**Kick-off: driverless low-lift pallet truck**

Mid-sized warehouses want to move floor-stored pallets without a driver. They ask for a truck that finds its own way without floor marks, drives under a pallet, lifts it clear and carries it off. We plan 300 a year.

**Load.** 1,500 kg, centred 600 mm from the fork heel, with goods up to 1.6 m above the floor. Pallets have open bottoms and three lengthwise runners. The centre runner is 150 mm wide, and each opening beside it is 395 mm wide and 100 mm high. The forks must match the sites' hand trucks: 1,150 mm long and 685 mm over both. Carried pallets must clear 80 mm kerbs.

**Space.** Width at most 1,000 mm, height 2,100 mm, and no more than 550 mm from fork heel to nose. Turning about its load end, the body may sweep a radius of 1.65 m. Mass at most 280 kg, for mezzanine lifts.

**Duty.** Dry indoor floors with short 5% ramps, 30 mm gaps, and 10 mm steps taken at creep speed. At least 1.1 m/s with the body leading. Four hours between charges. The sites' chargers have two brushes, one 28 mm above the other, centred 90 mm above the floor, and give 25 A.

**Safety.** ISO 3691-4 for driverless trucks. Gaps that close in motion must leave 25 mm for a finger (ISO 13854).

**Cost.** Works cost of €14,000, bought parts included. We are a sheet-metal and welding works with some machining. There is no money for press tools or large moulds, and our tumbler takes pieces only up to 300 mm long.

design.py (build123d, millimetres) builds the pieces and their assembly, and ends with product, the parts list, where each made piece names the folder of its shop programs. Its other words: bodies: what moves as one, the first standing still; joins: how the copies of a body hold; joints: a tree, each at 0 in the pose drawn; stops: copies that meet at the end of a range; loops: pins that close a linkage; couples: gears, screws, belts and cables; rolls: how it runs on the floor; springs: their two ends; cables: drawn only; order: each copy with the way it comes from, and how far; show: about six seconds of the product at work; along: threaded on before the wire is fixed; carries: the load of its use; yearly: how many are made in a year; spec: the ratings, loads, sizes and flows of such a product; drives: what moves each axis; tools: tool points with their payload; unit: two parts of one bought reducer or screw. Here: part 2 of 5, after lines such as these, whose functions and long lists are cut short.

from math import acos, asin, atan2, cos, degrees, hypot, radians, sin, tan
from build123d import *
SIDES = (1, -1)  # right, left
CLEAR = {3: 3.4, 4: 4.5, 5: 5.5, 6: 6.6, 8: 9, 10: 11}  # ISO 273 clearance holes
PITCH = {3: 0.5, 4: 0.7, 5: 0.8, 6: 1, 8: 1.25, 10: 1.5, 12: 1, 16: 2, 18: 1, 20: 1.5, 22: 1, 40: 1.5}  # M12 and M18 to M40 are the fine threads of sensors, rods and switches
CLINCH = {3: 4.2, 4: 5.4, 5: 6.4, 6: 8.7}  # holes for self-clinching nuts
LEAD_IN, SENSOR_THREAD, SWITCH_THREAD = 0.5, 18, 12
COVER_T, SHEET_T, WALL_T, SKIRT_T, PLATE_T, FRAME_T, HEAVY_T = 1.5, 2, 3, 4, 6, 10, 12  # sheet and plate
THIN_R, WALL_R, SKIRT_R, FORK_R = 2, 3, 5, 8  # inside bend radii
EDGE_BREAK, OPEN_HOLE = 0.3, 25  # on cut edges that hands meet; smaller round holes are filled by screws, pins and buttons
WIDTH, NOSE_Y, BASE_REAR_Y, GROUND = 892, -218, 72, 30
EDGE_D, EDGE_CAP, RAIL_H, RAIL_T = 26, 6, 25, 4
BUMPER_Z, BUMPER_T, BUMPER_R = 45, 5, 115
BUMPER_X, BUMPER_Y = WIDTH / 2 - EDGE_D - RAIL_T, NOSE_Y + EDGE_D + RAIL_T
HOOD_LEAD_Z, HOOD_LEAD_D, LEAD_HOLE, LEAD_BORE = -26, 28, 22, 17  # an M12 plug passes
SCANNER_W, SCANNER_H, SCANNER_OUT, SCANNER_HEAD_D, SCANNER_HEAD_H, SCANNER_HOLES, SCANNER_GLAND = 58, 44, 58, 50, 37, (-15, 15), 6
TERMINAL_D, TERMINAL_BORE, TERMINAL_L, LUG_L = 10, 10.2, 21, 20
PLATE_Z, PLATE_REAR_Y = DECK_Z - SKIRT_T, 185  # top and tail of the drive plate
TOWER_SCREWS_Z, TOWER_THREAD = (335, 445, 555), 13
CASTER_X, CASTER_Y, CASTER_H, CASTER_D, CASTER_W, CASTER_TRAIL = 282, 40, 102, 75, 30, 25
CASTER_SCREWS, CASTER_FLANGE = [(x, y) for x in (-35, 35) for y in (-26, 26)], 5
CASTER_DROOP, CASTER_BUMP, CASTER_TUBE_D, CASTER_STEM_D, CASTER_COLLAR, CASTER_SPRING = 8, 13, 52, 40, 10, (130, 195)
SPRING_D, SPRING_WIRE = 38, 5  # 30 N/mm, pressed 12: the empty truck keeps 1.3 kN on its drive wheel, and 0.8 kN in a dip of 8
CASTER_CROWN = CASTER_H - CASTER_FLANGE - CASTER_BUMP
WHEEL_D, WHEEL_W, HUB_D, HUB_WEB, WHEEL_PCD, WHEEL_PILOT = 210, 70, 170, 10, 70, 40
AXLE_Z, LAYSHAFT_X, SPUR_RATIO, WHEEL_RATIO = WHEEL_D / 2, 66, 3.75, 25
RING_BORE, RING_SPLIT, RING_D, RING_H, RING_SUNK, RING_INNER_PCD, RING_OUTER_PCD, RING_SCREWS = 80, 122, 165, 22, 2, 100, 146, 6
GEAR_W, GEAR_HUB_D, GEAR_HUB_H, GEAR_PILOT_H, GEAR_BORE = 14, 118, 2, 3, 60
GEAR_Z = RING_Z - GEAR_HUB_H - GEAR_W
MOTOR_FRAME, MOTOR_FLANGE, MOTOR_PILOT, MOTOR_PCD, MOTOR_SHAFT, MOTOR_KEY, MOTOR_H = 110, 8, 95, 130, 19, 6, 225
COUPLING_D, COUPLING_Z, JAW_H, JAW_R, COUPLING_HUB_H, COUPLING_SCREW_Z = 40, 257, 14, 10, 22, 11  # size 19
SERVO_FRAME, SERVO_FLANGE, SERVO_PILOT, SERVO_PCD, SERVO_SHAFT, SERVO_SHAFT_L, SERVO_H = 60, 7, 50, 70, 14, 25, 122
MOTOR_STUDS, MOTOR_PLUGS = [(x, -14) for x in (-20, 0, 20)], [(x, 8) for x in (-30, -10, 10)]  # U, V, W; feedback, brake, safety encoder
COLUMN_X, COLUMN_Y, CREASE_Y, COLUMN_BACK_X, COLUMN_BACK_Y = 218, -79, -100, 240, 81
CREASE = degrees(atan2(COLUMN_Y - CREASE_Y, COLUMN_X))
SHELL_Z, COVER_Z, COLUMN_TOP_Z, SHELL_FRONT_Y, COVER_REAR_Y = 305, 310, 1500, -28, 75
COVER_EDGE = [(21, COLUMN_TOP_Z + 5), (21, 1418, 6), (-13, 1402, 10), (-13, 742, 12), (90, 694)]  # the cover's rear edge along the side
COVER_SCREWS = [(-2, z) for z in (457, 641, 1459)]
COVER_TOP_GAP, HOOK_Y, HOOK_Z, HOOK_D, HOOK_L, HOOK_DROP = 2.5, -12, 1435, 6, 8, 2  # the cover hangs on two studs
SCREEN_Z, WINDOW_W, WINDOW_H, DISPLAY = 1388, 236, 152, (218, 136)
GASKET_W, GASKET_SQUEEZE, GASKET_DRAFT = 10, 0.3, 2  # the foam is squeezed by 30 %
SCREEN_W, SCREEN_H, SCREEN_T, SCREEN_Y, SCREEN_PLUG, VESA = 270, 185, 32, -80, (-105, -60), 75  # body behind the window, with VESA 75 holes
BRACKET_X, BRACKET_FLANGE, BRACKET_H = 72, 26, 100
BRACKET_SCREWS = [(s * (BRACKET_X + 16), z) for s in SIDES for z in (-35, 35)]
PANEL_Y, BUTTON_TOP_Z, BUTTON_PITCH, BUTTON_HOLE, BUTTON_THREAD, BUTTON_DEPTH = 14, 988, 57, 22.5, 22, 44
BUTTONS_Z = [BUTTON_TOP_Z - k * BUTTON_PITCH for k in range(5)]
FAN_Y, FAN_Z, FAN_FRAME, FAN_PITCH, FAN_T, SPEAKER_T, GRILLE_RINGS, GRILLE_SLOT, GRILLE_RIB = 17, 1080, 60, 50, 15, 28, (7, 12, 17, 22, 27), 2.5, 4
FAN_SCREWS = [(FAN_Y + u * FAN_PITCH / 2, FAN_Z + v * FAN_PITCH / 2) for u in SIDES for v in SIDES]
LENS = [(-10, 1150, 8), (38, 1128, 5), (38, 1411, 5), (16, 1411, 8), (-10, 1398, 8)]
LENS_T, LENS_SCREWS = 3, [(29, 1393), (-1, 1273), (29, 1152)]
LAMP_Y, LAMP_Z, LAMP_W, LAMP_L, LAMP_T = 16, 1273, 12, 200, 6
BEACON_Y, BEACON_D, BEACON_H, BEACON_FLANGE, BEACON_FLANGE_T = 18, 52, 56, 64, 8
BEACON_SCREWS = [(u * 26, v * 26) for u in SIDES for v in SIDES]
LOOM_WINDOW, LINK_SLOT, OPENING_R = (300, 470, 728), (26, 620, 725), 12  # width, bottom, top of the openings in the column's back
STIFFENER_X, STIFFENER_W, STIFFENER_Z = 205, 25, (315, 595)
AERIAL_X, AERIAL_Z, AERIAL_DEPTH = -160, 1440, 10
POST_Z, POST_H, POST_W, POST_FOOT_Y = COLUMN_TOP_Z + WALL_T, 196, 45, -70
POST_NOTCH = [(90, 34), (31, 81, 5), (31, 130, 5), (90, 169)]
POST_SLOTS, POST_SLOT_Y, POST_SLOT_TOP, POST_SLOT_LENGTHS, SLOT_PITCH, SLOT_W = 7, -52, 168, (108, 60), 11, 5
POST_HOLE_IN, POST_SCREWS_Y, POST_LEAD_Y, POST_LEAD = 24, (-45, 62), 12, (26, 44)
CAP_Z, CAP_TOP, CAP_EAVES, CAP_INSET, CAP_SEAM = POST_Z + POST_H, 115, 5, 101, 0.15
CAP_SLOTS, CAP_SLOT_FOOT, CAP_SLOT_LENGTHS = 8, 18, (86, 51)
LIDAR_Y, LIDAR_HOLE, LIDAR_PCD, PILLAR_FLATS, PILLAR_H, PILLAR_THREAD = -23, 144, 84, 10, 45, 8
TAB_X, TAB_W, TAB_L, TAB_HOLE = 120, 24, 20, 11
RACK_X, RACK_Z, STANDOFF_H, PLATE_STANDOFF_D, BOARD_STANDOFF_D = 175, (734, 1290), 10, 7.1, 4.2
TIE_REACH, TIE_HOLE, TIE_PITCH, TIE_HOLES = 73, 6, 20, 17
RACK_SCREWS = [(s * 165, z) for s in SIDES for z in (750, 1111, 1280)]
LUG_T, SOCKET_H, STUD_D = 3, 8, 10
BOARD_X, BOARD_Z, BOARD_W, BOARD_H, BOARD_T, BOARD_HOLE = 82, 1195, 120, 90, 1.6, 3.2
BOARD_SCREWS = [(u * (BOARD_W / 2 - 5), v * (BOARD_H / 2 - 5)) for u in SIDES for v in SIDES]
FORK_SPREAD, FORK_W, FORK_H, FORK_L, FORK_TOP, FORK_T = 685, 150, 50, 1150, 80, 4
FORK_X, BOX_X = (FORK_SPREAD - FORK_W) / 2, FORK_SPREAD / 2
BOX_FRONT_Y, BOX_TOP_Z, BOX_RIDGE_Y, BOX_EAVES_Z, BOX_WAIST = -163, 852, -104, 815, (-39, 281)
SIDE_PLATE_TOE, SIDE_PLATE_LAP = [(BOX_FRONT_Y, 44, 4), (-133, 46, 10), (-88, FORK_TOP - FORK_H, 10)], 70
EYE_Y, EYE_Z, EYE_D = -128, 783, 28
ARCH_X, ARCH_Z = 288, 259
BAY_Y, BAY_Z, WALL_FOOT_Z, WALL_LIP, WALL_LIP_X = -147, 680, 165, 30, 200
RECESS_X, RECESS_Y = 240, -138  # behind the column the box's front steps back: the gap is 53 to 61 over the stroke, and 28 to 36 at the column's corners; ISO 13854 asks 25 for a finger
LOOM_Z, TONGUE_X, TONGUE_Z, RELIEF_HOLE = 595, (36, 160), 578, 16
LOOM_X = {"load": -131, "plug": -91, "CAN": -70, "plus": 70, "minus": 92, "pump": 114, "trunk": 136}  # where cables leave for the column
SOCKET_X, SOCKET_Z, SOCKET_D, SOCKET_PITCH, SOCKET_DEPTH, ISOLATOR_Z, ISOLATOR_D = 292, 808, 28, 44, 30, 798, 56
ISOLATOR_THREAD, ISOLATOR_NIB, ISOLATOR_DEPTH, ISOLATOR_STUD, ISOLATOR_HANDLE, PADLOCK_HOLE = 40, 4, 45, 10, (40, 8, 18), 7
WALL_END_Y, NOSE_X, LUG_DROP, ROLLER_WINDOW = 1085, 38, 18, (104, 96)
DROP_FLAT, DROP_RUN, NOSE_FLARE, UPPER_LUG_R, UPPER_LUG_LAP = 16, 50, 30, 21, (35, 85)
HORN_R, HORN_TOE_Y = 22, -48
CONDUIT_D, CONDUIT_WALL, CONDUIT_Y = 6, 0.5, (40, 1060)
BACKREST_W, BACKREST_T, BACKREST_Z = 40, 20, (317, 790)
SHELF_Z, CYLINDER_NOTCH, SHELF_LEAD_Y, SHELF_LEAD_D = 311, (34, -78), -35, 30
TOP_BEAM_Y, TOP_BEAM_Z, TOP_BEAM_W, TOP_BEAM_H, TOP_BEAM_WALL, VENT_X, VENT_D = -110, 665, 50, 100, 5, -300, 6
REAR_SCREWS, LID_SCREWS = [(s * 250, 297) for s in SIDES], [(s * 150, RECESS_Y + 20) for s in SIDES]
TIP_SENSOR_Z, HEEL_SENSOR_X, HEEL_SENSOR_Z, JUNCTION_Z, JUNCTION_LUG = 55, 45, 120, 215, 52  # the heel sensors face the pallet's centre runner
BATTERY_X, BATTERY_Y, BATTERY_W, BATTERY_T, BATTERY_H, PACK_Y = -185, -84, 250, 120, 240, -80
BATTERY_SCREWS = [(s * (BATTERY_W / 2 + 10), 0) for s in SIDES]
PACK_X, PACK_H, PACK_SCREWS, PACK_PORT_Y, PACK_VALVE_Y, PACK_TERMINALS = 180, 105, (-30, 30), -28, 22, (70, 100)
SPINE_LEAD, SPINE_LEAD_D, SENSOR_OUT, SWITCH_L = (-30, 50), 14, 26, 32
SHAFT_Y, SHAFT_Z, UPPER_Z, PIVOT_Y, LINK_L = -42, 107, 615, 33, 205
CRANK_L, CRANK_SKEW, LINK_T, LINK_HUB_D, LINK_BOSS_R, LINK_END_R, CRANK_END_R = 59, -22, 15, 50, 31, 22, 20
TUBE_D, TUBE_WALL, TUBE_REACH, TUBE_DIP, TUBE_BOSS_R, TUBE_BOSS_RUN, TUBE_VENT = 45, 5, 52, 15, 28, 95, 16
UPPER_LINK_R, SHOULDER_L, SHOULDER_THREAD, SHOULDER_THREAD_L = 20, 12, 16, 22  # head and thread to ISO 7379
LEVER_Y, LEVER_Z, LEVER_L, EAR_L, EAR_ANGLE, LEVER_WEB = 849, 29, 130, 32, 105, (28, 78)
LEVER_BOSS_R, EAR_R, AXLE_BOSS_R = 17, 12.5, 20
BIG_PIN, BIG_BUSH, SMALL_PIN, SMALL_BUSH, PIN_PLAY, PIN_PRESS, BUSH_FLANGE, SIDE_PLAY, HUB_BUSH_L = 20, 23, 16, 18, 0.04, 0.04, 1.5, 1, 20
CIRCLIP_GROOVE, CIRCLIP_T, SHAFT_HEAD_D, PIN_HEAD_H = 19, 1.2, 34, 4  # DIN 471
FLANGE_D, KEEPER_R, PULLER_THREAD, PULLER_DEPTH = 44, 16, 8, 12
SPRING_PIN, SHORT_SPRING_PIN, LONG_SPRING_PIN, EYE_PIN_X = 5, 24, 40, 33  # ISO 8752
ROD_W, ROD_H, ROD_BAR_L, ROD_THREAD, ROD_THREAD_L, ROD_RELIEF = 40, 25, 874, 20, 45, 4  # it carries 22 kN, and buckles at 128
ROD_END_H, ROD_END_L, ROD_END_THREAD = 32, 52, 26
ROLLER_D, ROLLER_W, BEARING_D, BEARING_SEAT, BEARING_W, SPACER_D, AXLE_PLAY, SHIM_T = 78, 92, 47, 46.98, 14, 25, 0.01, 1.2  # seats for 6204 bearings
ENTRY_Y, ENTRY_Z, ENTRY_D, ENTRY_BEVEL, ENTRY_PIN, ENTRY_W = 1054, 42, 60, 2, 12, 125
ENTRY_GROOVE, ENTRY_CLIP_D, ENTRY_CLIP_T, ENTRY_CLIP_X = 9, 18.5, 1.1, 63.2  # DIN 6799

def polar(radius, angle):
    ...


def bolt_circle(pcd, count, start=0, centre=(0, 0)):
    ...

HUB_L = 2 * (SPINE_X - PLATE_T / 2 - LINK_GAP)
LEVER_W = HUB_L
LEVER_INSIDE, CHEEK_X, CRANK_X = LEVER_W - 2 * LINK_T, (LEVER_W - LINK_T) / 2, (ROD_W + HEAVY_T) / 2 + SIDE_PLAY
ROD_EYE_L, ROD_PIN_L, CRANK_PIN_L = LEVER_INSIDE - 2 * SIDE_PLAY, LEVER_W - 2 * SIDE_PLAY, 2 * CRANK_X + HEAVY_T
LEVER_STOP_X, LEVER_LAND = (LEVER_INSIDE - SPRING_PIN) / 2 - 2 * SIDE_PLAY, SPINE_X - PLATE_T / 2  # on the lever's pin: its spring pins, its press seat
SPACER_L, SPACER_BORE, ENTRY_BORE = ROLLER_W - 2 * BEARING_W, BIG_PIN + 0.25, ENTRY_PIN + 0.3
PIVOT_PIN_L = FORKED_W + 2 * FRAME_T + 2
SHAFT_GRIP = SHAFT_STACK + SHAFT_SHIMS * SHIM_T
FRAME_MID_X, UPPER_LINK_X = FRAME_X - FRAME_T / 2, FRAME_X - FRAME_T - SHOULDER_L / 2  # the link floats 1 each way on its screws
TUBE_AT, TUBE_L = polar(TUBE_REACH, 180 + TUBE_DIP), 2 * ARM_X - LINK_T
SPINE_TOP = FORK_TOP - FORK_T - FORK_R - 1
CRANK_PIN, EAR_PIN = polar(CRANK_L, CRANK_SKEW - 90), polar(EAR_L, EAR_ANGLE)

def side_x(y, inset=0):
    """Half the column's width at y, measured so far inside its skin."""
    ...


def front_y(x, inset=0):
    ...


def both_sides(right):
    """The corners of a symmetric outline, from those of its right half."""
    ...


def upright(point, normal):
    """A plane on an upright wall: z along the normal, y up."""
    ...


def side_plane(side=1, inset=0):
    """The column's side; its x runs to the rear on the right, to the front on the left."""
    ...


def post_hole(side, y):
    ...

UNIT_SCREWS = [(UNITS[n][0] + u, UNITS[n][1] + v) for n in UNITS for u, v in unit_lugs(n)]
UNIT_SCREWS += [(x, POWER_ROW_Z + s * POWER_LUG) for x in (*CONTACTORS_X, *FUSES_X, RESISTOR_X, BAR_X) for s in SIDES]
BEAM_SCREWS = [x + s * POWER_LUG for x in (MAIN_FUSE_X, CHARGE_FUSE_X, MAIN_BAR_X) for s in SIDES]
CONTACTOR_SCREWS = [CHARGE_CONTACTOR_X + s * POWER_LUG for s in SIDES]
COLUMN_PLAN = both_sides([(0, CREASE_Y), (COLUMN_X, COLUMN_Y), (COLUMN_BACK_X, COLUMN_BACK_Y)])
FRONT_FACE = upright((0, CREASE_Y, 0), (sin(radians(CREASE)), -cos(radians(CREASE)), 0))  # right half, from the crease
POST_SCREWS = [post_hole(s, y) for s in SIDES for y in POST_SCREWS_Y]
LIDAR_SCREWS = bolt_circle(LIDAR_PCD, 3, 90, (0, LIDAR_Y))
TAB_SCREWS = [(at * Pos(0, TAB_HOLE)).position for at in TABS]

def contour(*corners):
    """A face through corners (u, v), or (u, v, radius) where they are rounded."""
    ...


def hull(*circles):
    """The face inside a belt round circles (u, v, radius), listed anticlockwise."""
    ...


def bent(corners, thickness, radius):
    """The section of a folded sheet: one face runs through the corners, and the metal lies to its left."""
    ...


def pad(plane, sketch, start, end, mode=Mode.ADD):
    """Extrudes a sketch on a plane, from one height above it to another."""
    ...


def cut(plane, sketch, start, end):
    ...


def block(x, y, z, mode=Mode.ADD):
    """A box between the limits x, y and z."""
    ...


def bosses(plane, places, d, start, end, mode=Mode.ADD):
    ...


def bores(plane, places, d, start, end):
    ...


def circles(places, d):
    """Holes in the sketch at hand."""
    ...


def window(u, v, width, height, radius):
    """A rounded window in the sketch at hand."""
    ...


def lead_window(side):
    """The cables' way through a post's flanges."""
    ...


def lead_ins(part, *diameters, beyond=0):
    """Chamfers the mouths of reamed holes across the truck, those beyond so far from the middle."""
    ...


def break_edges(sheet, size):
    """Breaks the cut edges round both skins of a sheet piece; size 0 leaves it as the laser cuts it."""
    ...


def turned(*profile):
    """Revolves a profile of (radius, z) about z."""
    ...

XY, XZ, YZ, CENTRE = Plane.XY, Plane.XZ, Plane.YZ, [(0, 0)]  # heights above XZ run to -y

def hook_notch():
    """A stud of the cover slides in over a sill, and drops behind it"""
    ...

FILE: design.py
def make_column_shell(edge=EDGE_BREAK):
    """The column's black back and sides. The left side repeats the stop button, lamp and grille, and has the pendant's socket"""
    back = -COLUMN_BACK_Y, SHEET_T - COLUMN_BACK_Y
    with BuildSketch() as side:
        with Locations((FAN_Y, FAN_Z)):
            for radius in GRILLE_RINGS:
                rib = degrees(asin((GRILLE_SLOT + GRILLE_RIB) / 2 / radius))
                for quarter in range(4):
                    SlotArc(Edge.make_circle(radius, start_angle=90 * quarter + rib, end_angle=90 * quarter + 90 - rib), GRILLE_SLOT)
        with Locations((LAMP_Y, LAMP_Z)):
            RectangleRounded(LAMP_W + 4, LAMP_L + 4, 2)
        add(hook_notch())
        for places, d in ((COVER_SCREWS, CLINCH[4]), (FAN_SCREWS, CLEAR[4]), (LENS_SCREWS, CLINCH[3]), ([(PANEL_Y, BUTTON_TOP_Z)], BUTTON_HOLE)):
            with Locations(*places):
                Circle(d / 2)
    with BuildSketch() as openings:
        for x, (width, low, high) in ((0, LOOM_WINDOW), (UPPER_LINK_X, LINK_SLOT), (-UPPER_LINK_X, LINK_SLOT)):
            with Locations((x, (low + high) / 2)):
                RectangleRounded(width, high - low, OPENING_R)
    with BuildPart() as shell:
        pad(XY, bent([(side_x(SHELL_FRONT_Y, COVER_T), SHELL_FRONT_Y), (side_x(COLUMN_BACK_Y, COVER_T), COLUMN_BACK_Y), (0, COLUMN_BACK_Y)], SHEET_T, THIN_R), SHELL_Z,
            COLUMN_TOP_Z)
        cut(side_plane(), side.sketch, -10, 0)
        mirror(about=YZ)
        bores(side_plane(), [(PANEL_Y, z) for z in BUTTONS_Z[1:]], BUTTON_HOLE, -10, 0)
        bores(side_plane(-1), [(-PANEL_Y, BUTTONS_Z[2])], BUTTON_HOLE, -10, 0)
        cut(XZ, openings.sketch, *back)
        bores(XZ, [(s * FRAME_MID_X, z) for s in SIDES for z in TOWER_SCREWS_Z], CLEAR[5], *back)
        bores(XZ, RACK_SCREWS, PLATE_STANDOFF_D, *back)
        bores(XZ, [(x, SCREEN_Z + z) for x, z in BRACKET_SCREWS], CLEAR[4], *back)
        bores(XZ, [(AERIAL_X, AERIAL_Z)], BUTTON_HOLE, *back)
        break_edges(shell, edge)
    return shell.part


def make_column_stiffener():
    """Leads the column's sway from its sides into the screws of a side frame"""
    with BuildPart() as tube:
        with BuildSketch():
            RectangleRounded(STIFFENER_W, STIFFENER_W, 1.5 * SHEET_T)
            window(0, 0, STIFFENER_W - 2 * SHEET_T, STIFFENER_W - 2 * SHEET_T, SHEET_T / 2)
        extrude(amount=STIFFENER_Z[1] - STIFFENER_Z[0])
    return tube.part


def make_column_top(edge=EDGE_BREAK):
    with BuildPart() as top:
        with BuildSketch():
            add(contour(*[(x, y, 3) for x, y in COLUMN_PLAN]))
            circles(POST_SCREWS, CLINCH[5])
            add([lead_window(s) for s in SIDES], mode=Mode.SUBTRACT)
            circles([(x, BEACON_Y + y) for x, y in BEACON_SCREWS], CLEAR[3])
            circles([(0, BEACON_Y)], BEACON_D + 1)
        extrude(amount=WALL_T)
        break_edges(top, edge)
    return top.part


def make_front_cover(edge=EDGE_BREAK):
    """The orange cover, creased down its middle."""
    with BuildPart() as cover:
        pad(XY, bent(both_sides([(0, CREASE_Y), (COLUMN_X, COLUMN_Y), (side_x(COVER_REAR_Y), COVER_REAR_Y)]), COVER_T, THIN_R), COVER_Z, COLUMN_TOP_Z - COVER_TOP_GAP)
        for s in SIDES:
            cut(side_plane(s), contour(*[(s * y, *rest) for y, *rest in (*COVER_EDGE, (COVER_EDGE[-1][0], COVER_EDGE[0][1]))]), -5, 5)
            bores(side_plane(s), [(s * y, z) for y, z in COVER_SCREWS], CLEAR[4], -5, 5)
        with BuildSketch(XZ.offset(-COLUMN_Y)):
            with Locations((0, SCREEN_Z)):
                RectangleRounded(WINDOW_W, WINDOW_H, 2)
        extrude(amount=COLUMN_Y - CREASE_Y, mode=Mode.SUBTRACT)
        break_edges(cover, edge)
    return cover.part


def make_screen_gasket():
    """Stuck in the creased cover, it fills the wedge to the flat screen at z = 0, and is drawn as far into the screen as it is squeezed."""
    deep, spare = SCREEN_Y - CREASE_Y, GASKET_SQUEEZE / (1 - GASKET_SQUEEZE)
    gaps = [(x, SCREEN_Y - front_y(x, COVER_T)) for x in (0, SCREEN_W / 2)]
    with BuildPart() as gasket:
        with BuildSketch():
            RectangleRounded(WINDOW_W + 2 * GASKET_W, WINDOW_H + 2 * GASKET_W, GASKET_W + 3)
        extrude(amount=deep, taper=GASKET_DRAFT, both=True)
        with BuildSketch():
            RectangleRounded(WINDOW_W, WINDOW_H, 3)
        extrude(amount=deep, taper=-GASKET_DRAFT, both=True, mode=Mode.SUBTRACT)
        pad(XZ, contour(*both_sides([*gaps, *[(x, -spare * gap) for x, gap in gaps[::-1]]])), -SCREEN_H / 2, SCREEN_H / 2, Mode.INTERSECT)
    return gasket.part


def make_lamp_lens():
    with BuildPart() as lens:
        with BuildSketch():
            add(contour(*[(y, z - LAMP_Z, r) for y, z, r in LENS]))
            circles([(y, z - LAMP_Z) for y, z in LENS_SCREWS], 4)  # wide, so that the acrylic can grow
        extrude(amount=LENS_T / 2, both=True)
    return lens.part


def make_screen_bracket():
    """A hat section from the column's back to the screen's VESA 75 holes"""
    depth = COLUMN_BACK_Y - SHEET_T - SCREEN_Y - SCREEN_T
    with BuildPart() as bracket:
        pad(XY, bent(both_sides([(BRACKET_X, -depth), (BRACKET_X, -SHEET_T), (BRACKET_X + BRACKET_FLANGE, -SHEET_T)]), SHEET_T, THIN_R), -BRACKET_H / 2, BRACKET_H / 2)
        bores(XZ, BRACKET_SCREWS, CLINCH[4], 0, SHEET_T)
        bores(XZ, [(u * VESA / 2, v * VESA / 2) for u in SIDES for v in SIDES], CLEAR[4], depth - SHEET_T, depth)
    return bracket.part


def make_electrical_plate():
    """Wired on the bench with all its units; the looms are tied to its folded foot"""
    foot, top = RACK_Z
    with BuildPart() as plate:
        pad(YZ, bent([(top, 0), (foot, 0), (foot, TIE_REACH)], SHEET_T, THIN_R), -RACK_X, RACK_X)
        bores(XY, RACK_SCREWS, CLEAR[4], -SHEET_T, 0)
        bores(XY, UNIT_SCREWS, CLINCH[4], -SHEET_T, 0)
        bores(XY, [(BOARD_X + x, BOARD_Z + z) for x, z in BOARD_SCREWS], BOARD_STANDOFF_D, -SHEET_T, 0)
        bores(XZ, [((k - (TIE_HOLES - 1) / 2) * TIE_PITCH, TIE_REACH - 7) for k in range(TIE_HOLES)], TIE_HOLE, -foot, SHEET_T - foot)
    return plate.part


def make_io_board():
    """Reads switches and buttons, and drives lamps, fan, valve and contactors"""
    with BuildPart() as board:
        with BuildSketch():
            Rectangle(BOARD_W, BOARD_H)
            circles(BOARD_SCREWS, BOARD_HOLE)
        extrude(amount=BOARD_T)
    return board.part


# Head

def make_right_post():
    """A folded channel with a flange at foot, head and front."""
    side, fold = side_plane(), WALL_T + WALL_R
    across = upright(side.origin, -side.x_dir)
    corner = COLUMN_X / cos(radians(CREASE))
    with BuildSketch() as slots:
        for k in range(POST_SLOTS):
            length = POST_SLOT_LENGTHS[0] + (POST_SLOT_LENGTHS[1] - POST_SLOT_LENGTHS[0]) * k / (POST_SLOTS - 1)
            with Locations((POST_SLOT_Y + k * SLOT_PITCH, POST_SLOT_TOP - length / 2)):
                SlotOverall(length, SLOT_W, rotation=90)
    with BuildPart() as post:
        pad(across, bent([(-POST_W, 0), (0, 0), (0, POST_H), (-POST_W, POST_H)], WALL_T, WALL_R), -COLUMN_BACK_Y, -POST_FOOT_Y)
        pad(XY, bent([(COLUMN_X - 20, front_y(COLUMN_X - 20)), (COLUMN_X, COLUMN_Y), (side_x(-60), -60)], WALL_T, WALL_R), fold + 1, POST_H - fold - 1)
        pad(FRONT_FACE, contour((corner - POST_W, 0.3), (corner - fold - 1, 0.3), (corner - fold - 1, POST_H - 0.3), (corner - POST_W, POST_H - 0.3)), -WALL_T, 0)
        cut(side, contour(*POST_NOTCH), -5, 5)
        cut(side, slots.sketch, -5, 5)
        bores(XY, [post_hole(1, y) for y in POST_SCREWS_Y], CLEAR[5], 0, POST_H)
        cut(XY, lead_window(1), 0, POST_H)
    return post.part


def make_left_post():
    with BuildPart() as post:
        add(make_right_post())
        mirror(about=YZ, mode=Mode.REPLACE)
    return post.part


def make_cap_floor(edge=EDGE_BREAK):
    with BuildPart() as floor:
        with BuildSketch():
            add(contour(*COLUMN_PLAN))
            circles(POST_SCREWS, CLINCH[5])
            add(lead_window(1), mode=Mode.SUBTRACT)
            circles(LIDAR_SCREWS, CLEAR[5])
            circles(TAB_SCREWS, CLEAR[4])
        extrude(amount=WALL_T)
        break_edges(floor, edge)
    return floor.part


def gable(half_width):
    """Half of the cap's front or back, from the foot up."""
    return [(half_width, WALL_T), (half_width, CAP_EAVES), (half_width - CAP_INSET, CAP_TOP)]


def make_cap_front(edge=EDGE_BREAK):
    corner = COLUMN_X / cos(radians(CREASE)) - 0.3
    with BuildSketch() as waste:
        add(contour(*gable(corner), (corner + 10, CAP_TOP), (corner + 10, WALL_T)))
        for k in range(CAP_SLOTS):
            length = CAP_SLOT_LENGTHS[0] + (CAP_SLOT_LENGTHS[1] - CAP_SLOT_LENGTHS[0]) * k / (CAP_SLOTS - 1)
            with Locations(((k + 1) * SLOT_PITCH, CAP_SLOT_FOOT + length / 2)):
                SlotOverall(length, SLOT_W, rotation=90)
    with BuildPart() as front:
        pad(XY, bent(COLUMN_PLAN[1:4], COVER_T, THIN_R), WALL_T, CAP_TOP)
        cut(FRONT_FACE, waste.sketch, -5, 5)
        cut(upright(FRONT_FACE.origin, (-FRONT_FACE.z_dir.X, FRONT_FACE.z_dir.Y, 0)), waste.sketch.mirror(YZ), -5, 5)
        break_edges(front, edge)
    return front.part


def make_cap_back(edge=EDGE_BREAK):
    with BuildPart() as back:
        pad(XZ, contour(*both_sides(gable(COLUMN_BACK_X - 0.5))), 0, COVER_T)
        break_edges(back, edge)
    return back.part


def make_cap_roof(edge=EDGE_BREAK):
    """One sheet over the top and down both slopes, welded between front and back."""
    side, inset = side_plane(), COVER_T + CAP_SEAM
    with BuildPart() as roof:
        pad(upright(side.origin, -side.x_dir), bent([(0, CAP_EAVES), (-CAP_INSET, CAP_TOP), (-300, CAP_TOP)], COVER_T, THIN_R), -150, 150)
        pad(XY, contour((0, front_y(0, inset)), (250, front_y(250, inset)), (250, COLUMN_BACK_Y - inset), (0, COLUMN_BACK_Y - inset)), 0, CAP_TOP + 1, Mode.INTERSECT)
        mirror(about=YZ)
        bores(XY, [(0, LIDAR_Y)], LIDAR_HOLE, CAP_TOP - 5, CAP_TOP + 5)
        break_edges(roof, edge)
    return roof.part


def make_cap_tab():
    """Welded into the cap's hood, which is screwed on from below once the lidar is plugged in"""
    with BuildPart() as tab:
        with BuildSketch():
            add(contour(*both_sides([(TAB_W / 2, 0), (TAB_W / 2, TAB_L, 6)])))
            circles([(0, TAB_HOLE)], 4)
        extrude(amount=SKIRT_T)
    return tab.part


def sleeve(outside, bore, length, edge=EDGE_BREAK):
    with BuildPart() as part:
        turned((bore / 2, 0), (outside / 2 - edge, 0), (outside / 2, edge), (outside / 2, length - edge), (outside / 2 - edge, length), (bore / 2, length))
    return part.part


def make_terminal_sleeve():
    """Carries the charging current and the screw's clamp from strip to cable lug, past the acetal"""
    return sleeve(TERMINAL_D, CLEAR[5], TERMINAL_L)


# Lift frame

def pivot_drop(bottom):
    """The lower edge of a fork wall or spine, where it drops round the lever's pin."""
    return [(LEVER_Y + y, *rest) for y, *rest in both_sides([(DROP_FLAT, bottom - LUG_DROP, 20), (DROP_RUN, bottom, 20)])]


def make_fork(edge=EDGE_BREAK):
    """A channel, open underneath, with a window over the roller and a tongue at the tip"""
    half, bottom = FORK_W / 2, FORK_TOP - FORK_H
    root = half - FORK_R - FORK_T - 3
    taper = (root - NOSE_X) / tan(radians(NOSE_FLARE))
    with BuildPart() as fork:
        pad(XZ, bent([(half, 0), (half, FORK_TOP), (-half, FORK_TOP), (-half, 0)], FORK_T, FORK_R), -WALL_END_Y, PLATE_T)
        cut(YZ, contour((-10, -1), (-10, bottom), *pivot_drop(bottom), (FORK_L, bottom), (FORK_L, -1)), -half, half)
        pad(XY, contour(*both_sides([(root, WALL_END_Y - 10), (root, FORK_L - taper, 20), (NOSE_X, FORK_L, 10)])), FORK_TOP - FORK_T, FORK_TOP)
        with BuildSketch(XY.offset(FORK_TOP)):
            with Locations((0, LEVER_Y + LEVER_L - 1)):
                RectangleRounded(*ROLLER_WINDOW, 10)
        extrude(amount=-FORK_T, mode=Mode.SUBTRACT)
        bores(YZ, [(LEVER_Y, LEVER_Z)], BIG_PIN, -half, half)
        bores(YZ, [(ENTRY_Y, ENTRY_Z)], ENTRY_PIN, -half, half)
        lead_ins(fork, BIG_PIN, ENTRY_PIN, beyond=half - 1)
        break_edges(fork, edge)
    return fork.part


def make_fork_spine(edge=EDGE_BREAK):
    """Stiffens a fork wall, and takes the rod's thrust from the lever's pin back to the link's. Its horn is the heel's gusset, up to the shelf"""
    bottom, nose = FORK_TOP - FORK_H + 1, SHAFT_Y - HORN_R
    with BuildPart() as spine:
        with BuildSketch(YZ):
            add(contour((-PLATE_T, SPINE_TOP, 1), (-PLATE_T, SHELF_Z), (nose, SHELF_Z), (nose, SHAFT_Z, 60), (HORN_TOE_Y, bottom, 10), *pivot_drop(bottom),
                        (WALL_END_Y, bottom), (WALL_END_Y, SPINE_TOP)))
            circles([(SHAFT_Y, SHAFT_Z), (LEVER_Y, LEVER_Z)], BIG_PIN)
            circles([(ENTRY_Y, ENTRY_Z)], ENTRY_PIN)
            circles([SPINE_LEAD], SPINE_LEAD_D)
        extrude(amount=PLATE_T / 2, both=True)
        chamfer(spine.edges().filter_by(lambda e: e.geom_type == GeomType.CIRCLE and e.is_closed and e.arc_center.Y == SHAFT_Y), LEAD_IN)
        break_edges(spine, edge)
    return spine.part


def make_fork_conduit():
    """Brazed on the inner spine; the tip sensor's lead is drawn through it before it gets its plug"""
    return make_ring(CONDUIT_D, CONDUIT_D - 2 * CONDUIT_WALL, CONDUIT_Y[1] - CONDUIT_Y[0])


def make_fork_nose():
    """Closes the tip and carries its sensor. Its wings are the tongue's webs: they are welded, in the vee that they leave, to the ends of walls and spines"""
    run = FORK_L - WALL_END_Y - FORK_T * sin(radians(NOSE_FLARE))
    top, end = FORK_TOP - FORK_T, WALL_END_Y - FORK_L
    with BuildPart() as nose:
        pad(XY, bent(both_sides([(NOSE_X, 0), (NOSE_X + run * tan(radians(NOSE_FLARE)), -run)])[::-1], FORK_T, FORK_R), FORK_TOP - FORK_H + 4, top)
        bores(XZ, [(0, TIP_SENSOR_Z)], SENSOR_THREAD, 0, FORK_T)
        chamfer(nose.edges().filter_by(lambda e: e.center().Y < end + FORK_T and abs(e.center().Z - top) < 0.01), FORK_R)
    return nose.part


def make_heel_plate(edge=EDGE_BREAK):
    """Stands on both forks and reaches down between them"""
    with BuildPart() as plate:
        with BuildSketch(XZ):
            add(contour(*both_sides([(BOX_X - FORK_W, FORK_TOP - FORK_H), (BOX_X - FORK_W, FORK_TOP), (BOX_X, FORK_TOP), (BOX_X, SHELF_Z)])))
            circles([(s * HEEL_SENSOR_X, HEEL_SENSOR_Z) for s in SIDES], SENSOR_THREAD)
            circles(REAR_SCREWS + [(s * JUNCTION_LUG, JUNCTION_Z) for s in SIDES], 4)
        extrude(amount=PLATE_T)
        chamfer(plate.edges().filter_by(GeomType.CIRCLE).group_by(SortBy.RADIUS)[-1].group_by(Axis.Y)[-1], LEAD_IN)  # the sensors' open mouths
        break_edges(plate, edge)
    return plate.part


def make_side_plate(edge=EDGE_BREAK):
    """The black upright beside the column, with its lifting eye."""
    bottom, lap = FORK_TOP - FORK_H, FORK_TOP - FORK_T - FORK_R
    with BuildPart() as plate:
        with BuildSketch(YZ):
            add(contour(*SIDE_PLATE_TOE, (SIDE_PLATE_LAP, bottom), (SIDE_PLATE_LAP, lap - 4, 4), (0, lap, 6),
                        (0, BOX_WAIST[1]), (*BOX_WAIST, 3), (BOX_RIDGE_Y, BOX_TOP_Z, 6), (BOX_FRONT_Y, BOX_TOP_Z, 3)))
            circles([(EYE_Y, EYE_Z)], EYE_D)
            circles([(SHAFT_Y, SHAFT_Z)], BIG_PIN)
        extrude(amount=PLATE_T / 2, both=True)
        lead_ins(plate, BIG_PIN)
        break_edges(plate, edge)
    return plate.part


def make_front_wall(edge=EDGE_BREAK):
    """The box's front. Behind the column it steps back to the top beam, and is cut away below it but for two tongues that hold the cables."""
    top, wall, back = BOX_TOP_Z - COVER_T, (-BOX_FRONT_Y - WALL_T, -BOX_FRONT_Y), (-RECESS_Y - WALL_T, -RECESS_Y)
    notch = top - 3 * WALL_T
    with BuildPart() as front:
        pad(XY, bent(both_sides([(RECESS_X, RECESS_Y), (RECESS_X, BOX_FRONT_Y), (BOX_X, BOX_FRONT_Y)]), WALL_T, WALL_R), WALL_FOOT_Z, top)
        cut(XZ, contour(*both_sides([(ARCH_X, 0), (ARCH_X, ARCH_Z, 20)])), back[0], wall[1])
        block((-BOX_X, BOX_X), (BAY_Y, 0), (0, BAY_Z), Mode.SUBTRACT)
        for s in SIDES:
            pad(XZ, contour(*[(s * x, BAY_Z) for x in TONGUE_X], *[(s * x, TONGUE_Z, 10) for x in TONGUE_X[::-1]]), *back)
        cut(XZ, contour(*both_sides([(WALL_LIP_X + WALL_T, notch, 1), (WALL_LIP_X + WALL_T, top)])), *back)
        pad(YZ, bent([(RECESS_Y + WALL_LIP, top), (RECESS_Y, top), (RECESS_Y, notch)], WALL_T, WALL_R), -WALL_LIP_X, WALL_LIP_X)
        bores(XZ, [(x, LOOM_Z) for x in LOOM_X.values()], RELIEF_HOLE, *back)
        bores(XZ, [(SOCKET_X, SOCKET_Z)], SOCKET_D, *wall)
        bores(XZ, [(SOCKET_X + s * SOCKET_PITCH / 2, SOCKET_Z) for s in SIDES], CLINCH[4], *wall)
        bores(XZ, [(-SOCKET_X, ISOLATOR_Z)], ISOLATOR_THREAD + 0.5, *wall)
        bores(XZ, [(-SOCKET_X, ISOLATOR_Z + ISOLATOR_THREAD / 2)], ISOLATOR_NIB + 0.5, *wall)
        bores(XY, LID_SCREWS, CLINCH[4], top - WALL_T, top)
        break_edges(front, edge)
    return front.part

def make_shelf():
    """Carries battery and power pack on either side of the cylinder"""
    front, step, (half, notch) = BOX_FRONT_Y + WALL_T, RECESS_X + WALL_T + 0.5, CYLINDER_NOTCH
    with BuildPart() as shelf:
        with BuildSketch():
            add(contour(*both_sides([(half, notch, 20), (half, RECESS_Y, 5), (step, RECESS_Y, 3), (step, front, 5), (BOX_X, front), (BOX_X, 0)])))
            circles([(BATTERY_X + x, BATTERY_Y + y) for x, y in BATTERY_SCREWS], CLINCH[6])
            circles([(PACK_X, PACK_Y + y) for y in PACK_SCREWS], CLEAR[8])
            circles([(0, SHELF_LEAD_Y)], SHELF_LEAD_D)
        extrude(amount=WALL_T)
    return shelf.part


def make_top_beam():
    """The cylinder lifts the frame by this box section"""
    with BuildPart() as beam:
        with BuildSketch(YZ):
            RectangleRounded(TOP_BEAM_W, TOP_BEAM_H, 1.5 * TOP_BEAM_WALL)
            window(0, 0, TOP_BEAM_W - 2 * TOP_BEAM_WALL, TOP_BEAM_H - 2 * TOP_BEAM_WALL, TOP_BEAM_WALL / 2)
        extrude(amount=BOX_X, both=True)
        bores(XY, [(VENT_X, 0)], VENT_D, -TOP_BEAM_H / 2, 0)
        bores(XZ, [(x, 0) for x in BEAM_SCREWS], 4, -TOP_BEAM_W / 2, 0)
        bores(XY, [(x, 0) for x in CONTACTOR_SCREWS], 4, -TOP_BEAM_H / 2, 0)
    return beam.part


def make_upper_lug():
    """Wraps the top beam's lower rear corner and reaches back to the upper link's screw"""
    y, z = TOP_BEAM_Y + TOP_BEAM_W / 2 - SHAFT_Y, TOP_BEAM_Z - UPPER_Z
    toe, top = y - UPPER_LUG_LAP[0], z + UPPER_LUG_LAP[1]
    with BuildPart() as plate:
        with BuildSketch(YZ):
            add(contour((toe, z), (toe, z - 10), polar(UPPER_LUG_R, 235), polar(UPPER_LUG_R, 15), (y + 14, top), (y, top), (y, z)))
            Circle(UPPER_LUG_R)
            circles(CENTRE, SHOULDER_THREAD)
        extrude(amount=FRAME_T / 2, both=True)
    return plate.part


def make_rear_cover(edge=EDGE_BREAK):
    """The box's orange back, sloping top and two narrow sides."""
    outer, foot, fold = BOX_X + PLATE_T, BOX_WAIST[1] + 1, COVER_T + THIN_R
    slope = (BOX_TOP_Z - BOX_EAVES_Z) / (COVER_T - BOX_RIDGE_Y)
    wing = contour((BOX_WAIST[0] + 1, foot), (-fold, foot), (-fold, BOX_EAVES_Z + slope * (fold + COVER_T)), (BOX_RIDGE_Y + 1.5, BOX_TOP_Z - 1))
    with BuildPart() as cover:
        pad(YZ, bent([(COVER_T, foot), (COVER_T, BOX_EAVES_Z), (BOX_RIDGE_Y, BOX_TOP_Z), (BOX_FRONT_Y + 0.5, BOX_TOP_Z)], COVER_T, THIN_R), 0.5 - BOX_X, BOX_X - 0.5)
        pad(XY, bent([(outer, -20), (outer, COVER_T), (-outer, COVER_T), (-outer, -20)], COVER_T, THIN_R), foot, BOX_EAVES_Z - fold - 1)
        for start in (outer - COVER_T, -outer):
            pad(YZ, wing, start, start + COVER_T)
        cut(XY, contour(*both_sides([(RECESS_X + 0.5, BOX_FRONT_Y), (RECESS_X + 0.5, RECESS_Y + 0.5, WALL_R)])), BOX_TOP_Z - COVER_T, BOX_TOP_Z)
        fillet(cover.edges().filter_by(Axis.Z).group_by(Axis.Y)[0].sort_by(Axis.X)[1:3], WALL_R + WALL_T)
        bores(XZ, REAR_SCREWS, CLEAR[4], -COVER_T, 0)
        bores(XY, LID_SCREWS, CLEAR[5], BOX_TOP_Z - COVER_T, BOX_TOP_Z)
        break_edges(cover, edge)
    return cover.part


def make_backrest_bar():
    """Welded inside the rear cover; it bears on an upper lug, and keeps the load off the battery"""
    with BuildPart() as bar:
        with BuildSketch():
            RectangleRounded(BACKREST_W, BACKREST_T, 1.5 * SHEET_T)
            window(0, 0, BACKREST_W - 2 * SHEET_T, BACKREST_T - 2 * SHEET_T, SHEET_T / 2)
        extrude(amount=BACKREST_Z[1] - BACKREST_Z[0])
    return bar.part


# Linkage

def make_link_hub():
    with BuildPart() as hub:
        bosses(YZ, CENTRE, LINK_HUB_D, -HUB_L / 2, HUB_L / 2)
        bores(YZ, CENTRE, BIG_BUSH, -HUB_L / 2, HUB_L / 2)
        lead_ins(hub, BIG_BUSH)
    return hub.part


def make_cross_tube():
    """Ties the two lower links into one, so that an uneven load can't roll the forks."""
    with BuildPart() as tube:
        bosses(YZ, CENTRE, TUBE_D, -TUBE_L / 2, TUBE_L / 2)
        bores(YZ, CENTRE, TUBE_D - 2 * TUBE_WALL, -TUBE_L / 2, TUBE_L / 2)
    return tube.part


def make_link_arm():
    with BuildPart() as arm:
        with BuildSketch(YZ):
            add(hull((0, 0, LINK_BOSS_R), (-LINK_L, 0, LINK_END_R)))
            add(hull((0, 0, LINK_BOSS_R - 1), (-TUBE_BOSS_RUN, 0, LINK_END_R), (*TUBE_AT, TUBE_BOSS_R)))
            circles(CENTRE, LINK_HUB_D + 0.3)
            circles([TUBE_AT], TUBE_VENT)
            circles([(-LINK_L, 0)], BIG_BUSH)
        extrude(amount=LINK_T / 2, both=True)
        lead_ins(arm, BIG_BUSH)
    return arm.part


def make_link_crank():
    with BuildPart() as crank:
        with BuildSketch(YZ):
            add(hull((0, 0, LINK_BOSS_R), (*CRANK_PIN, CRANK_END_R)))
            circles(CENTRE, LINK_HUB_D + 0.3)
            circles([CRANK_PIN], BIG_PIN)
        extrude(amount=HEAVY_T / 2, both=True)
        lead_ins(crank, BIG_PIN)
        bores(Plane((0, *CRANK_PIN), z_dir=(0, *polar(1, CRANK_SKEW))), CENTRE, SPRING_PIN, -LINK_BOSS_R, LINK_BOSS_R)
    return crank.part


def make_upper_link():
    with BuildPart() as link:
        with BuildSketch(YZ):
            with Locations((-LINK_L / 2, 0)):
                SlotCenterToCenter(LINK_L, 2 * UPPER_LINK_R)
            circles([(0, 0), (-LINK_L, 0)], BIG_BUSH)
        extrude(amount=FRAME_T / 2, both=True)
        lead_ins(link, BIG_BUSH)
    return link.part


def make_push_rod():
    """A flat bar, as deep as the fork has room for. Its thread, at z = 0, sets the fork's height."""
    thread = ROD_THREAD / 2
    core, run = thread - 0.75 * PITCH[ROD_THREAD], ROD_THREAD_L - ROD_RELIEF
    with BuildPart() as rod:
        block((-ROD_W / 2, ROD_W / 2), (-ROD_H / 2, ROD_H / 2), (ROD_THREAD_L, ROD_BAR_L))
        turned((0, 0), (core, 0), (thread, thread - core), (thread, run), (core, run), (core, ROD_THREAD_L), (0, ROD_THREAD_L))
    return rod.part


def make_rod_end():
    """Screwed on the rod, between the two cranks."""
    with BuildPart() as end:
        block((-ROD_W / 2, ROD_W / 2), (-ROD_END_H / 2, ROD_END_L), (-ROD_END_H / 2, ROD_END_H / 2))
        bores(YZ, CENTRE, BIG_BUSH, -ROD_W / 2, ROD_W / 2)
        lead_ins(end, BIG_BUSH)
        bores(XZ, CENTRE, ROD_THREAD, -ROD_END_L, ROD_END_THREAD - ROD_END_L)
        bores(XZ, CENTRE, ROD_THREAD - PITCH[ROD_THREAD], -ROD_END_L, ROD_END_THREAD + 3 - ROD_END_L)
    return end.part


def make_rod_eye():
    with BuildPart() as eye:
        Box(ROD_EYE_L, ROD_H, ROD_H)
        bores(YZ, CENTRE, SMALL_PIN, -ROD_EYE_L / 2, ROD_EYE_L / 2)
        lead_ins(eye, SMALL_PIN)
        bores(XY, [(EYE_PIN_X, 0)], SPRING_PIN, -ROD_H / 2, ROD_H / 2)
    return eye.part


def make_lever_cheek():
    with BuildPart() as cheek:
        with BuildSketch(YZ):
            add(hull((0, 0, LEVER_BOSS_R), (LEVER_L, 0, AXLE_BOSS_R), (*EAR_PIN, EAR_R)))
            circles(CENTRE, BIG_BUSH)
            circles([(LEVER_L, 0)], BIG_PIN)
            circles([EAR_PIN], SMALL_BUSH)
        extrude(amount=LINK_T / 2, both=True)
        lead_ins(cheek, SMALL_BUSH, BIG_PIN, BIG_BUSH)
        bores(XY, [(0, LEVER_L)], SPRING_PIN, -2 * AXLE_BOSS_R, 2 * AXLE_BOSS_R)
    return cheek.part


def make_lever_web():
    with BuildPart() as web:
        block((-LEVER_INSIDE / 2, LEVER_INSIDE / 2), LEVER_WEB, (-PLATE_T / 2, PLATE_T / 2))
    return web.part


def shaft_profile():
    """The head bears on z = 0. A land under it is pressed into the side plate, so that the bushes turn on the pin; a circlip over shims secures the far end."""
    r, tight, head, groove = (BIG_PIN - PIN_PLAY) / 2, (BIG_PIN + PIN_PRESS) / 2, SHAFT_HEAD_D / 2, CIRCLIP_GROOVE / 2
    near, far, end = -SHAFT_GRIP - 0.3, -SHAFT_GRIP - 0.4 - CIRCLIP_T, -SHAFT_GRIP - 5
    return [(0, end), (r - 1, end), (r, end + 1), (r, far), (groove, far), (groove, near), (r, near), (r, -PLATE_T), (tight, -PLATE_T), (tight, 0),
            (head, 0), (head, PIN_HEAD_H - 1), (head - 1, PIN_HEAD_H), (0, PIN_HEAD_H)]


def puller_hole():
    bores(XY, CENTRE, PULLER_THREAD, PIN_HEAD_H - PULLER_DEPTH, PIN_HEAD_H)
    bores(XY, CENTRE, PULLER_THREAD - PITCH[PULLER_THREAD], PIN_HEAD_H - PULLER_DEPTH - 3, PIN_HEAD_H)


def make_shaft_pin():
    with BuildPart() as pin:
        turned(*shaft_profile())
        puller_hole()
    return pin.part


def make_pivot_pin():
    """Slides in by hand. A screw through its flange, at z = 0, keeps it from turning and leaving; the thread in its head takes a puller."""
    r, rim = (BIG_PIN - PIN_PLAY) / 2, FLANGE_D / 2
    with BuildPart() as pin:
        turned((0, -PIVOT_PIN_L), (r - 1, -PIVOT_PIN_L), (r, 1 - PIVOT_PIN_L), (r, 0), (rim, 0), (rim, PIN_HEAD_H - LEAD_IN), (rim - LEAD_IN, PIN_HEAD_H), (0, PIN_HEAD_H))
        bores(XY, [(0, -KEEPER_R)], CLEAR[6], 0, PIN_HEAD_H)
        puller_hole()
    return pin.part


def plain_pin(d, length, *groove, cross=()):
    """Both ends alike; groove: corners (radius, z) from the middle out; cross: where spring pins go through it, along y."""
    half = [*groove, (d / 2, length / 2 - 1), (d / 2 - 1, length / 2), (0, length / 2)]
    with BuildPart() as pin:
        turned(*[(r, -z) for r, z in half[::-1]], *half)
        for z in cross:
            bores(XZ, [(0, z)], SPRING_PIN, -d, d)
    return pin.part


def make_lever_pin():
    """The land at its outer end is pressed into the fork; two spring pins between the cheeks keep it in."""
    with BuildPart() as pin:
        add(plain_pin(BIG_PIN - PIN_PLAY, FORK_W, cross=(-LEVER_STOP_X, LEVER_STOP_X)))
        r, end = (BIG_PIN + PIN_PRESS) / 2, FORK_W / 2
        turned((0, LEVER_LAND), (r, LEVER_LAND), (r, end - 1), (r - 1, end), (0, end))
    return pin.part


def make_crank_pin():
    return plain_pin(BIG_PIN - PIN_PLAY, CRANK_PIN_L, cross=[CRANK_X])


def make_rod_pin():
    return plain_pin(SMALL_PIN - PIN_PLAY, ROD_PIN_L, cross=[EYE_PIN_X])


def make_roller_axle():
    return plain_pin(BIG_PIN - AXLE_PLAY, LEVER_W, cross=[CHEEK_X])


def make_entry_pin():
    d, near, far = ENTRY_PIN - PIN_PLAY, ENTRY_CLIP_X, ENTRY_CLIP_X + ENTRY_CLIP_T + 0.05
    return plain_pin(d, FORK_W, (d / 2, near), (ENTRY_GROOVE / 2, near), (ENTRY_GROOVE / 2, far), (d / 2, far))


def make_bearing_spacer():
    return sleeve(SPACER_D, SPACER_BORE, SPACER_L)


def make_entry_roller():
    return sleeve(ENTRY_D, ENTRY_BORE, ENTRY_W, ENTRY_BEVEL)



def make_safety_edge():
    with BuildPart() as edge:
        with BuildLine() as path:
            FilletPolyline(*both_sides([(BUMPER_X + RAIL_T, BUMPER_Y - RAIL_T), (BUMPER_X + RAIL_T, BASE_REAR_Y)]), radius=BUMPER_R + RAIL_T)
        section = contour((0, 0), (-EDGE_D, 0, 12), (-EDGE_D, EDGE_D, 12), (0, EDGE_D))
        sweep(upright((-BUMPER_X - RAIL_T, BASE_REAR_Y, 0), (0, -1, 0)) * section, path.wire())
        extrude(edge.faces().filter_by(Axis.Y).group_by(Axis.Y)[-1], EDGE_CAP)  # its two end caps
        fillet(edge.edges().group_by(Axis.Y)[-1], EDGE_CAP / 2)
    return edge.part


def make_scanner():
    """Hangs head down from y = 0."""
    half = SCANNER_W / 2
    with BuildPart() as scanner:
        pad(XZ, contour(*both_sides([(half, -half, 4), (half, half, 10)])), 0, SCANNER_H)
        bosses(XZ, CENTRE, SCANNER_HEAD_D, SCANNER_H, SCANNER_H + SCANNER_HEAD_H)
        fillet(scanner.edges().sort_by(Axis.Y)[0], 5)
        bosses(XY, [(0, HOOD_LEAD_Z + WALL_T)], 9, -half - SCANNER_GLAND, -half)
        bores(XZ, [(0, z) for z in SCANNER_HOLES], 4, 0, 9)
    return scanner.part


def make_caster_head():
    """The spring's tube stands up through the caster plate."""
    flange, (seat, top) = CASTER_H - CASTER_FLANGE, CASTER_SPRING
    with BuildPart() as head:
        with BuildSketch(XY.offset(flange)):
            RectangleRounded(88, 70, 8)
            circles(CASTER_SCREWS, CLEAR[8])
        extrude(amount=CASTER_FLANGE)
        bosses(XY, CENTRE, CASTER_TUBE_D, CASTER_H, top + CASTER_FLANGE)
        bores(XY, CENTRE, CASTER_STEM_D + 0.1, flange, seat)
        bores(XY, CENTRE, CASTER_STEM_D + 4.1, seat - CASTER_COLLAR - CASTER_DROOP, top)
    return head.part


def make_caster_stem():
    """Slides in the head, and holds the swivel's bearings."""
    r, seat = CASTER_STEM_D / 2, CASTER_SPRING[0]
    with BuildPart() as stem:
        turned((10.05, CASTER_CROWN + 0.1), (r, CASTER_CROWN + 0.1), (r, seat - CASTER_COLLAR), (r + 2, seat - CASTER_COLLAR), (r + 2, seat), (0, seat), (0, seat - 4),
               (13.1, seat - 4), (13.1, seat - 9.1), (10.05, seat - 9.1))
    return stem.part


def make_caster_spring():
    return make_ring(SPRING_D, SPRING_D - 2 * SPRING_WIRE, CASTER_SPRING[1] - CASTER_SPRING[0])


def make_caster_fork():
    axle, crown, top = (CASTER_TRAIL, CASTER_D / 2), CASTER_D + 4, CASTER_SPRING[0] - 4.1
    with BuildPart() as fork:
        turned((0, crown), (28, crown), (28, CASTER_CROWN), (10, CASTER_CROWN), (10, top - 4.9), (13, top - 4.9), (13, top), (0, top))
        for start in (CASTER_W / 2 + 0.5, -CASTER_W / 2 - 4.5):
            pad(YZ, contour((-19, crown), (CASTER_TRAIL - 6, axle[1] - 12, 8), (CASTER_TRAIL + 16, axle[1] - 6, 8), (19, crown)), start, start + 4)
        bosses(YZ, [axle], 12, -CASTER_W / 2 - 7, CASTER_W / 2 + 7)
    return fork.part


def make_caster_wheel():
    with BuildPart() as wheel:
        turned((6.1, -CASTER_W / 2), (CASTER_D / 2, -CASTER_W / 2, 5), (CASTER_D / 2, CASTER_W / 2, 5), (6.1, CASTER_W / 2))
    return wheel.part


def make_slewing_outer_ring():
    with BuildPart() as ring:
        turned((RING_SPLIT / 2 + 0.2, 1), (RING_D / 2 - 0.02, 1), (RING_D / 2 - 0.02, RING_H - 1), (RING_D / 2 - 1, RING_H), (RING_SPLIT / 2 + 0.2, RING_H))
        bores(XY, bolt_circle(RING_OUTER_PCD, RING_SCREWS), 8, 0, RING_H)
    return ring.part


def make_slewing_inner_ring():
    with BuildPart() as ring:
        turned((RING_BORE / 2, 0), (RING_SPLIT / 2, 0), (RING_SPLIT / 2, RING_H - 1), (RING_BORE / 2, RING_H - 1))
        with Locations(*[(x, y, RING_H - 1) for x, y in bolt_circle(RING_INNER_PCD, RING_SCREWS)]):
            CounterBoreHole(CLEAR[6] / 2, 5.5, 7)
    return ring.part


def make_gearbox_housing():
    """Spur stage above the tyre, bevel stage beside it."""
    under, axle, layshaft = WHEEL_D + 4, [(0, AXLE_Z)], [(LAYSHAFT_X, 0)]
    with BuildPart() as housing:
        pad(XY, hull((0, 0, 60), (LAYSHAFT_X, 0, 58)), under, GEAR_Z - 3)
        bosses(XY, CENTRE, 120, GEAR_Z - 3, GEAR_Z)
        bosses(XY, CENTRE, GEAR_BORE - PIN_PLAY, GEAR_Z, GEAR_Z + 18)
        pad(YZ, contour((-62, AXLE_Z), (62, AXLE_Z), (40, under), (-40, under)), 44, 104)
        bosses(YZ, axle, 124, 44, 104)
        bosses(YZ, axle, 80, 12.5, 44)
        bosses(YZ, axle, 70, 104, 110)
        pad(XY, hull((0, 0, 20), (LAYSHAFT_X, 0, 54)), under + 5, under + 20, Mode.SUBTRACT)
        bores(XY, CENTRE, 30.2, under + 5, GEAR_Z)
        bores(XY, CENTRE, 44.2, WHEEL_D + 26.9, WHEEL_D + 34.1)
        bores(XY, CENTRE, COUPLING_D + 4, WHEEL_D + 37, GEAR_Z + 18)
        bores(XY, layshaft, 20.2, AXLE_Z + 30, GEAR_Z - 10)
        bores(YZ, axle, 114, 52, 96)
        bores(YZ, axle, 35.2, 12, 105)
        bores(XY, bolt_circle(RING_INNER_PCD, RING_SCREWS), 6, GEAR_Z - 14, GEAR_Z)
    return housing.part


def jaws(start, count, low):
    """So many sectors of a jaw coupling, each 30 degrees wide, from the angle start on."""
    with BuildSketch() as sectors:
        for at in (start + k * 360 / count for k in range(count)):
            add(contour((0, 0), polar(COUPLING_D, at - 15), polar(COUPLING_D, at + 15)))
        Circle(COUPLING_D / 2, mode=Mode.INTERSECT)
        Circle(JAW_R, mode=Mode.SUBTRACT)
    pad(XY, sectors.sketch, low, low + JAW_H - 1)


def make_gearbox_input():
    """Its upper end is one half of the motor's coupling."""
    pinion, hub = LAYSHAFT_X / (1 + SPUR_RATIO) - 0.2, COUPLING_D / 2
    with BuildPart() as shaft:
        turned((0, WHEEL_D + 9.2), (pinion, WHEEL_D + 9.2), (pinion, WHEEL_D + 25), (15, WHEEL_D + 25), (15, WHEEL_D + 27), (22, WHEEL_D + 27), (22, WHEEL_D + 34),
               (15, WHEEL_D + 34), (15, WHEEL_D + 38), (hub, WHEEL_D + 38), (hub, COUPLING_Z), (0, COUPLING_Z))
        jaws(0, 3, COUPLING_Z)
    return shaft.part


def make_coupling_spider():
    with BuildPart() as spider:
        jaws(30, 6, 0.5)
        bosses(XY, CENTRE, 2 * JAW_R, 0, JAW_H)
    return spider.part


def make_coupling_hub():
    with BuildPart() as hub:
        bosses(XY, CENTRE, COUPLING_D, 0, COUPLING_HUB_H)
        bores(XY, CENTRE, MOTOR_SHAFT, 0, COUPLING_HUB_H)
        block((0, MOTOR_SHAFT / 2 + 2.8), (-MOTOR_KEY / 2, MOTOR_KEY / 2), (0, COUPLING_HUB_H), Mode.SUBTRACT)
        bores(YZ, [(0, COUPLING_SCREW_Z)], 5, 0, COUPLING_D)
        jaws(60, 3, 1 - JAW_H)
    return hub.part


def make_gearbox_layshaft():
    wheel = LAYSHAFT_X * SPUR_RATIO / (1 + SPUR_RATIO) - 0.2
    with BuildPart() as shaft:
        turned((0, AXLE_Z + 36), (5.4, AXLE_Z + 36), (8, AXLE_Z + 54), (10, AXLE_Z + 58), (10, WHEEL_D + 11), (wheel, WHEEL_D + 11), (wheel, WHEEL_D + 22),
               (10, WHEEL_D + 22), (10, GEAR_Z - 10.2), (0, GEAR_Z - 10.2))
    return shaft.part


def make_gearbox_output():
    """Wheel flange, axle and crown wheel, along z."""
    pilot = (WHEEL_PILOT - PIN_PLAY) / 2
    with BuildPart() as shaft:
        turned((0, -8), (pilot - 1, -8), (pilot, -7), (pilot, 0), (46, 0), (46, 12), (17.5, 12), (17.5, 78), (35, 78), (36, LAYSHAFT_X + 6), (54, LAYSHAFT_X + 8.6),
               (54, 86), (17.5, 86), (17.5, 104.8), (0, 104.8))
        bores(XY, bolt_circle(WHEEL_PCD, 4, 45), 10, 0, 12)
    return shaft.part


def make_wheel_hub():
    half, rim = WHEEL_W / 2, HUB_D / 2 - 10
    with BuildPart() as hub:
        turned((WHEEL_PILOT / 2, -HUB_WEB), (rim, -HUB_WEB, 5), (rim, -half), (HUB_D / 2, -half), (HUB_D / 2, half), (rim, half), (rim, 0, 5), (WHEEL_PILOT / 2, 0))
        bores(XY, bolt_circle(WHEEL_PCD, 4, 45), CLEAR[10], -HUB_WEB, 0)
    return hub.part


def make_tyre():
    with BuildPart() as tyre:
        turned((HUB_D / 2, -WHEEL_W / 2), (WHEEL_D / 2, -WHEEL_W / 2, 7), (WHEEL_D / 2, WHEEL_W / 2, 7), (HUB_D / 2, WHEEL_W / 2))
    return tyre.part


def plugs(plane, places, foot):
    """Keyed sockets that stand on a unit's face."""
    with BuildSketch() as shells:
        with Locations(*places):
            add(contour((-7, -5), (7, -5), (7, 3), (5, 5), (-7, 5)))
    pad(plane, shells.sketch, foot, foot + SOCKET_H)


def studs(places, foot, d=STUD_D):
    """Terminal studs, each under its nut and boot."""
    bosses(XY, places, d, foot, foot + SOCKET_H)


def make_traction_motor():
    with BuildPart() as motor:
        with BuildSketch():
            RectangleRounded(MOTOR_FRAME, MOTOR_FRAME, 9)
            circles(bolt_circle(MOTOR_PCD, 4, 45), CLEAR[8])
        extrude(amount=MOTOR_FLANGE)
        pilot, r = (MOTOR_PILOT - PIN_PLAY) / 2, MOTOR_FRAME / 2 - 1
        turned((0, -4), (pilot - LEAD_IN, -4), (pilot, LEAD_IN - 4), (pilot, 0), (r, 0), (r, 140), (r - 3, 142), (r - 3, 190), (r - 12, 194), (r - 12, MOTOR_H, 5),
               (0, MOTOR_H))  # stator, brake, encoder
        plugs(XY, MOTOR_PLUGS, MOTOR_H)
        studs(MOTOR_STUDS, MOTOR_H)
        pad(YZ, contour((4 - r, 160), (-r - 10, 160, 6), (-r - 10, MOTOR_H + 15, 2), (-r - 4, MOTOR_H + 15, 2), (-r - 4, 168), (4 - r, 168)), -6, 6)  # the brake's hand release
        bores(XY, CENTRE, MOTOR_SHAFT + 1.2, -4, 200)
        bores(XY, CENTRE, 57, 24.8, 125.2)
    return motor.part


def make_traction_rotor():
    r, end = (MOTOR_SHAFT - 0.01) / 2, COUPLING_Z + JAW_H - PLATE_Z
    with BuildPart() as rotor:
        turned((0, end), (r - 0.5, end), (r, end + 0.5), (r, -4), (r + 0.5, -4), (r + 0.5, 25), (28, 25), (28, 125), (r + 0.5, 125), (r + 0.5, 199), (0, 199))
        block((r - 3.5, r + 2.5), (-MOTOR_KEY / 2, MOTOR_KEY / 2), (end + 2, end + 22))  # its fitted key
    return rotor.part


def servo_flange(hole):
    with BuildSketch() as flange:
        RectangleRounded(SERVO_FRAME, SERVO_FRAME, 4)
        circles(bolt_circle(SERVO_PCD, 4, 45), hole)
    return flange.sketch
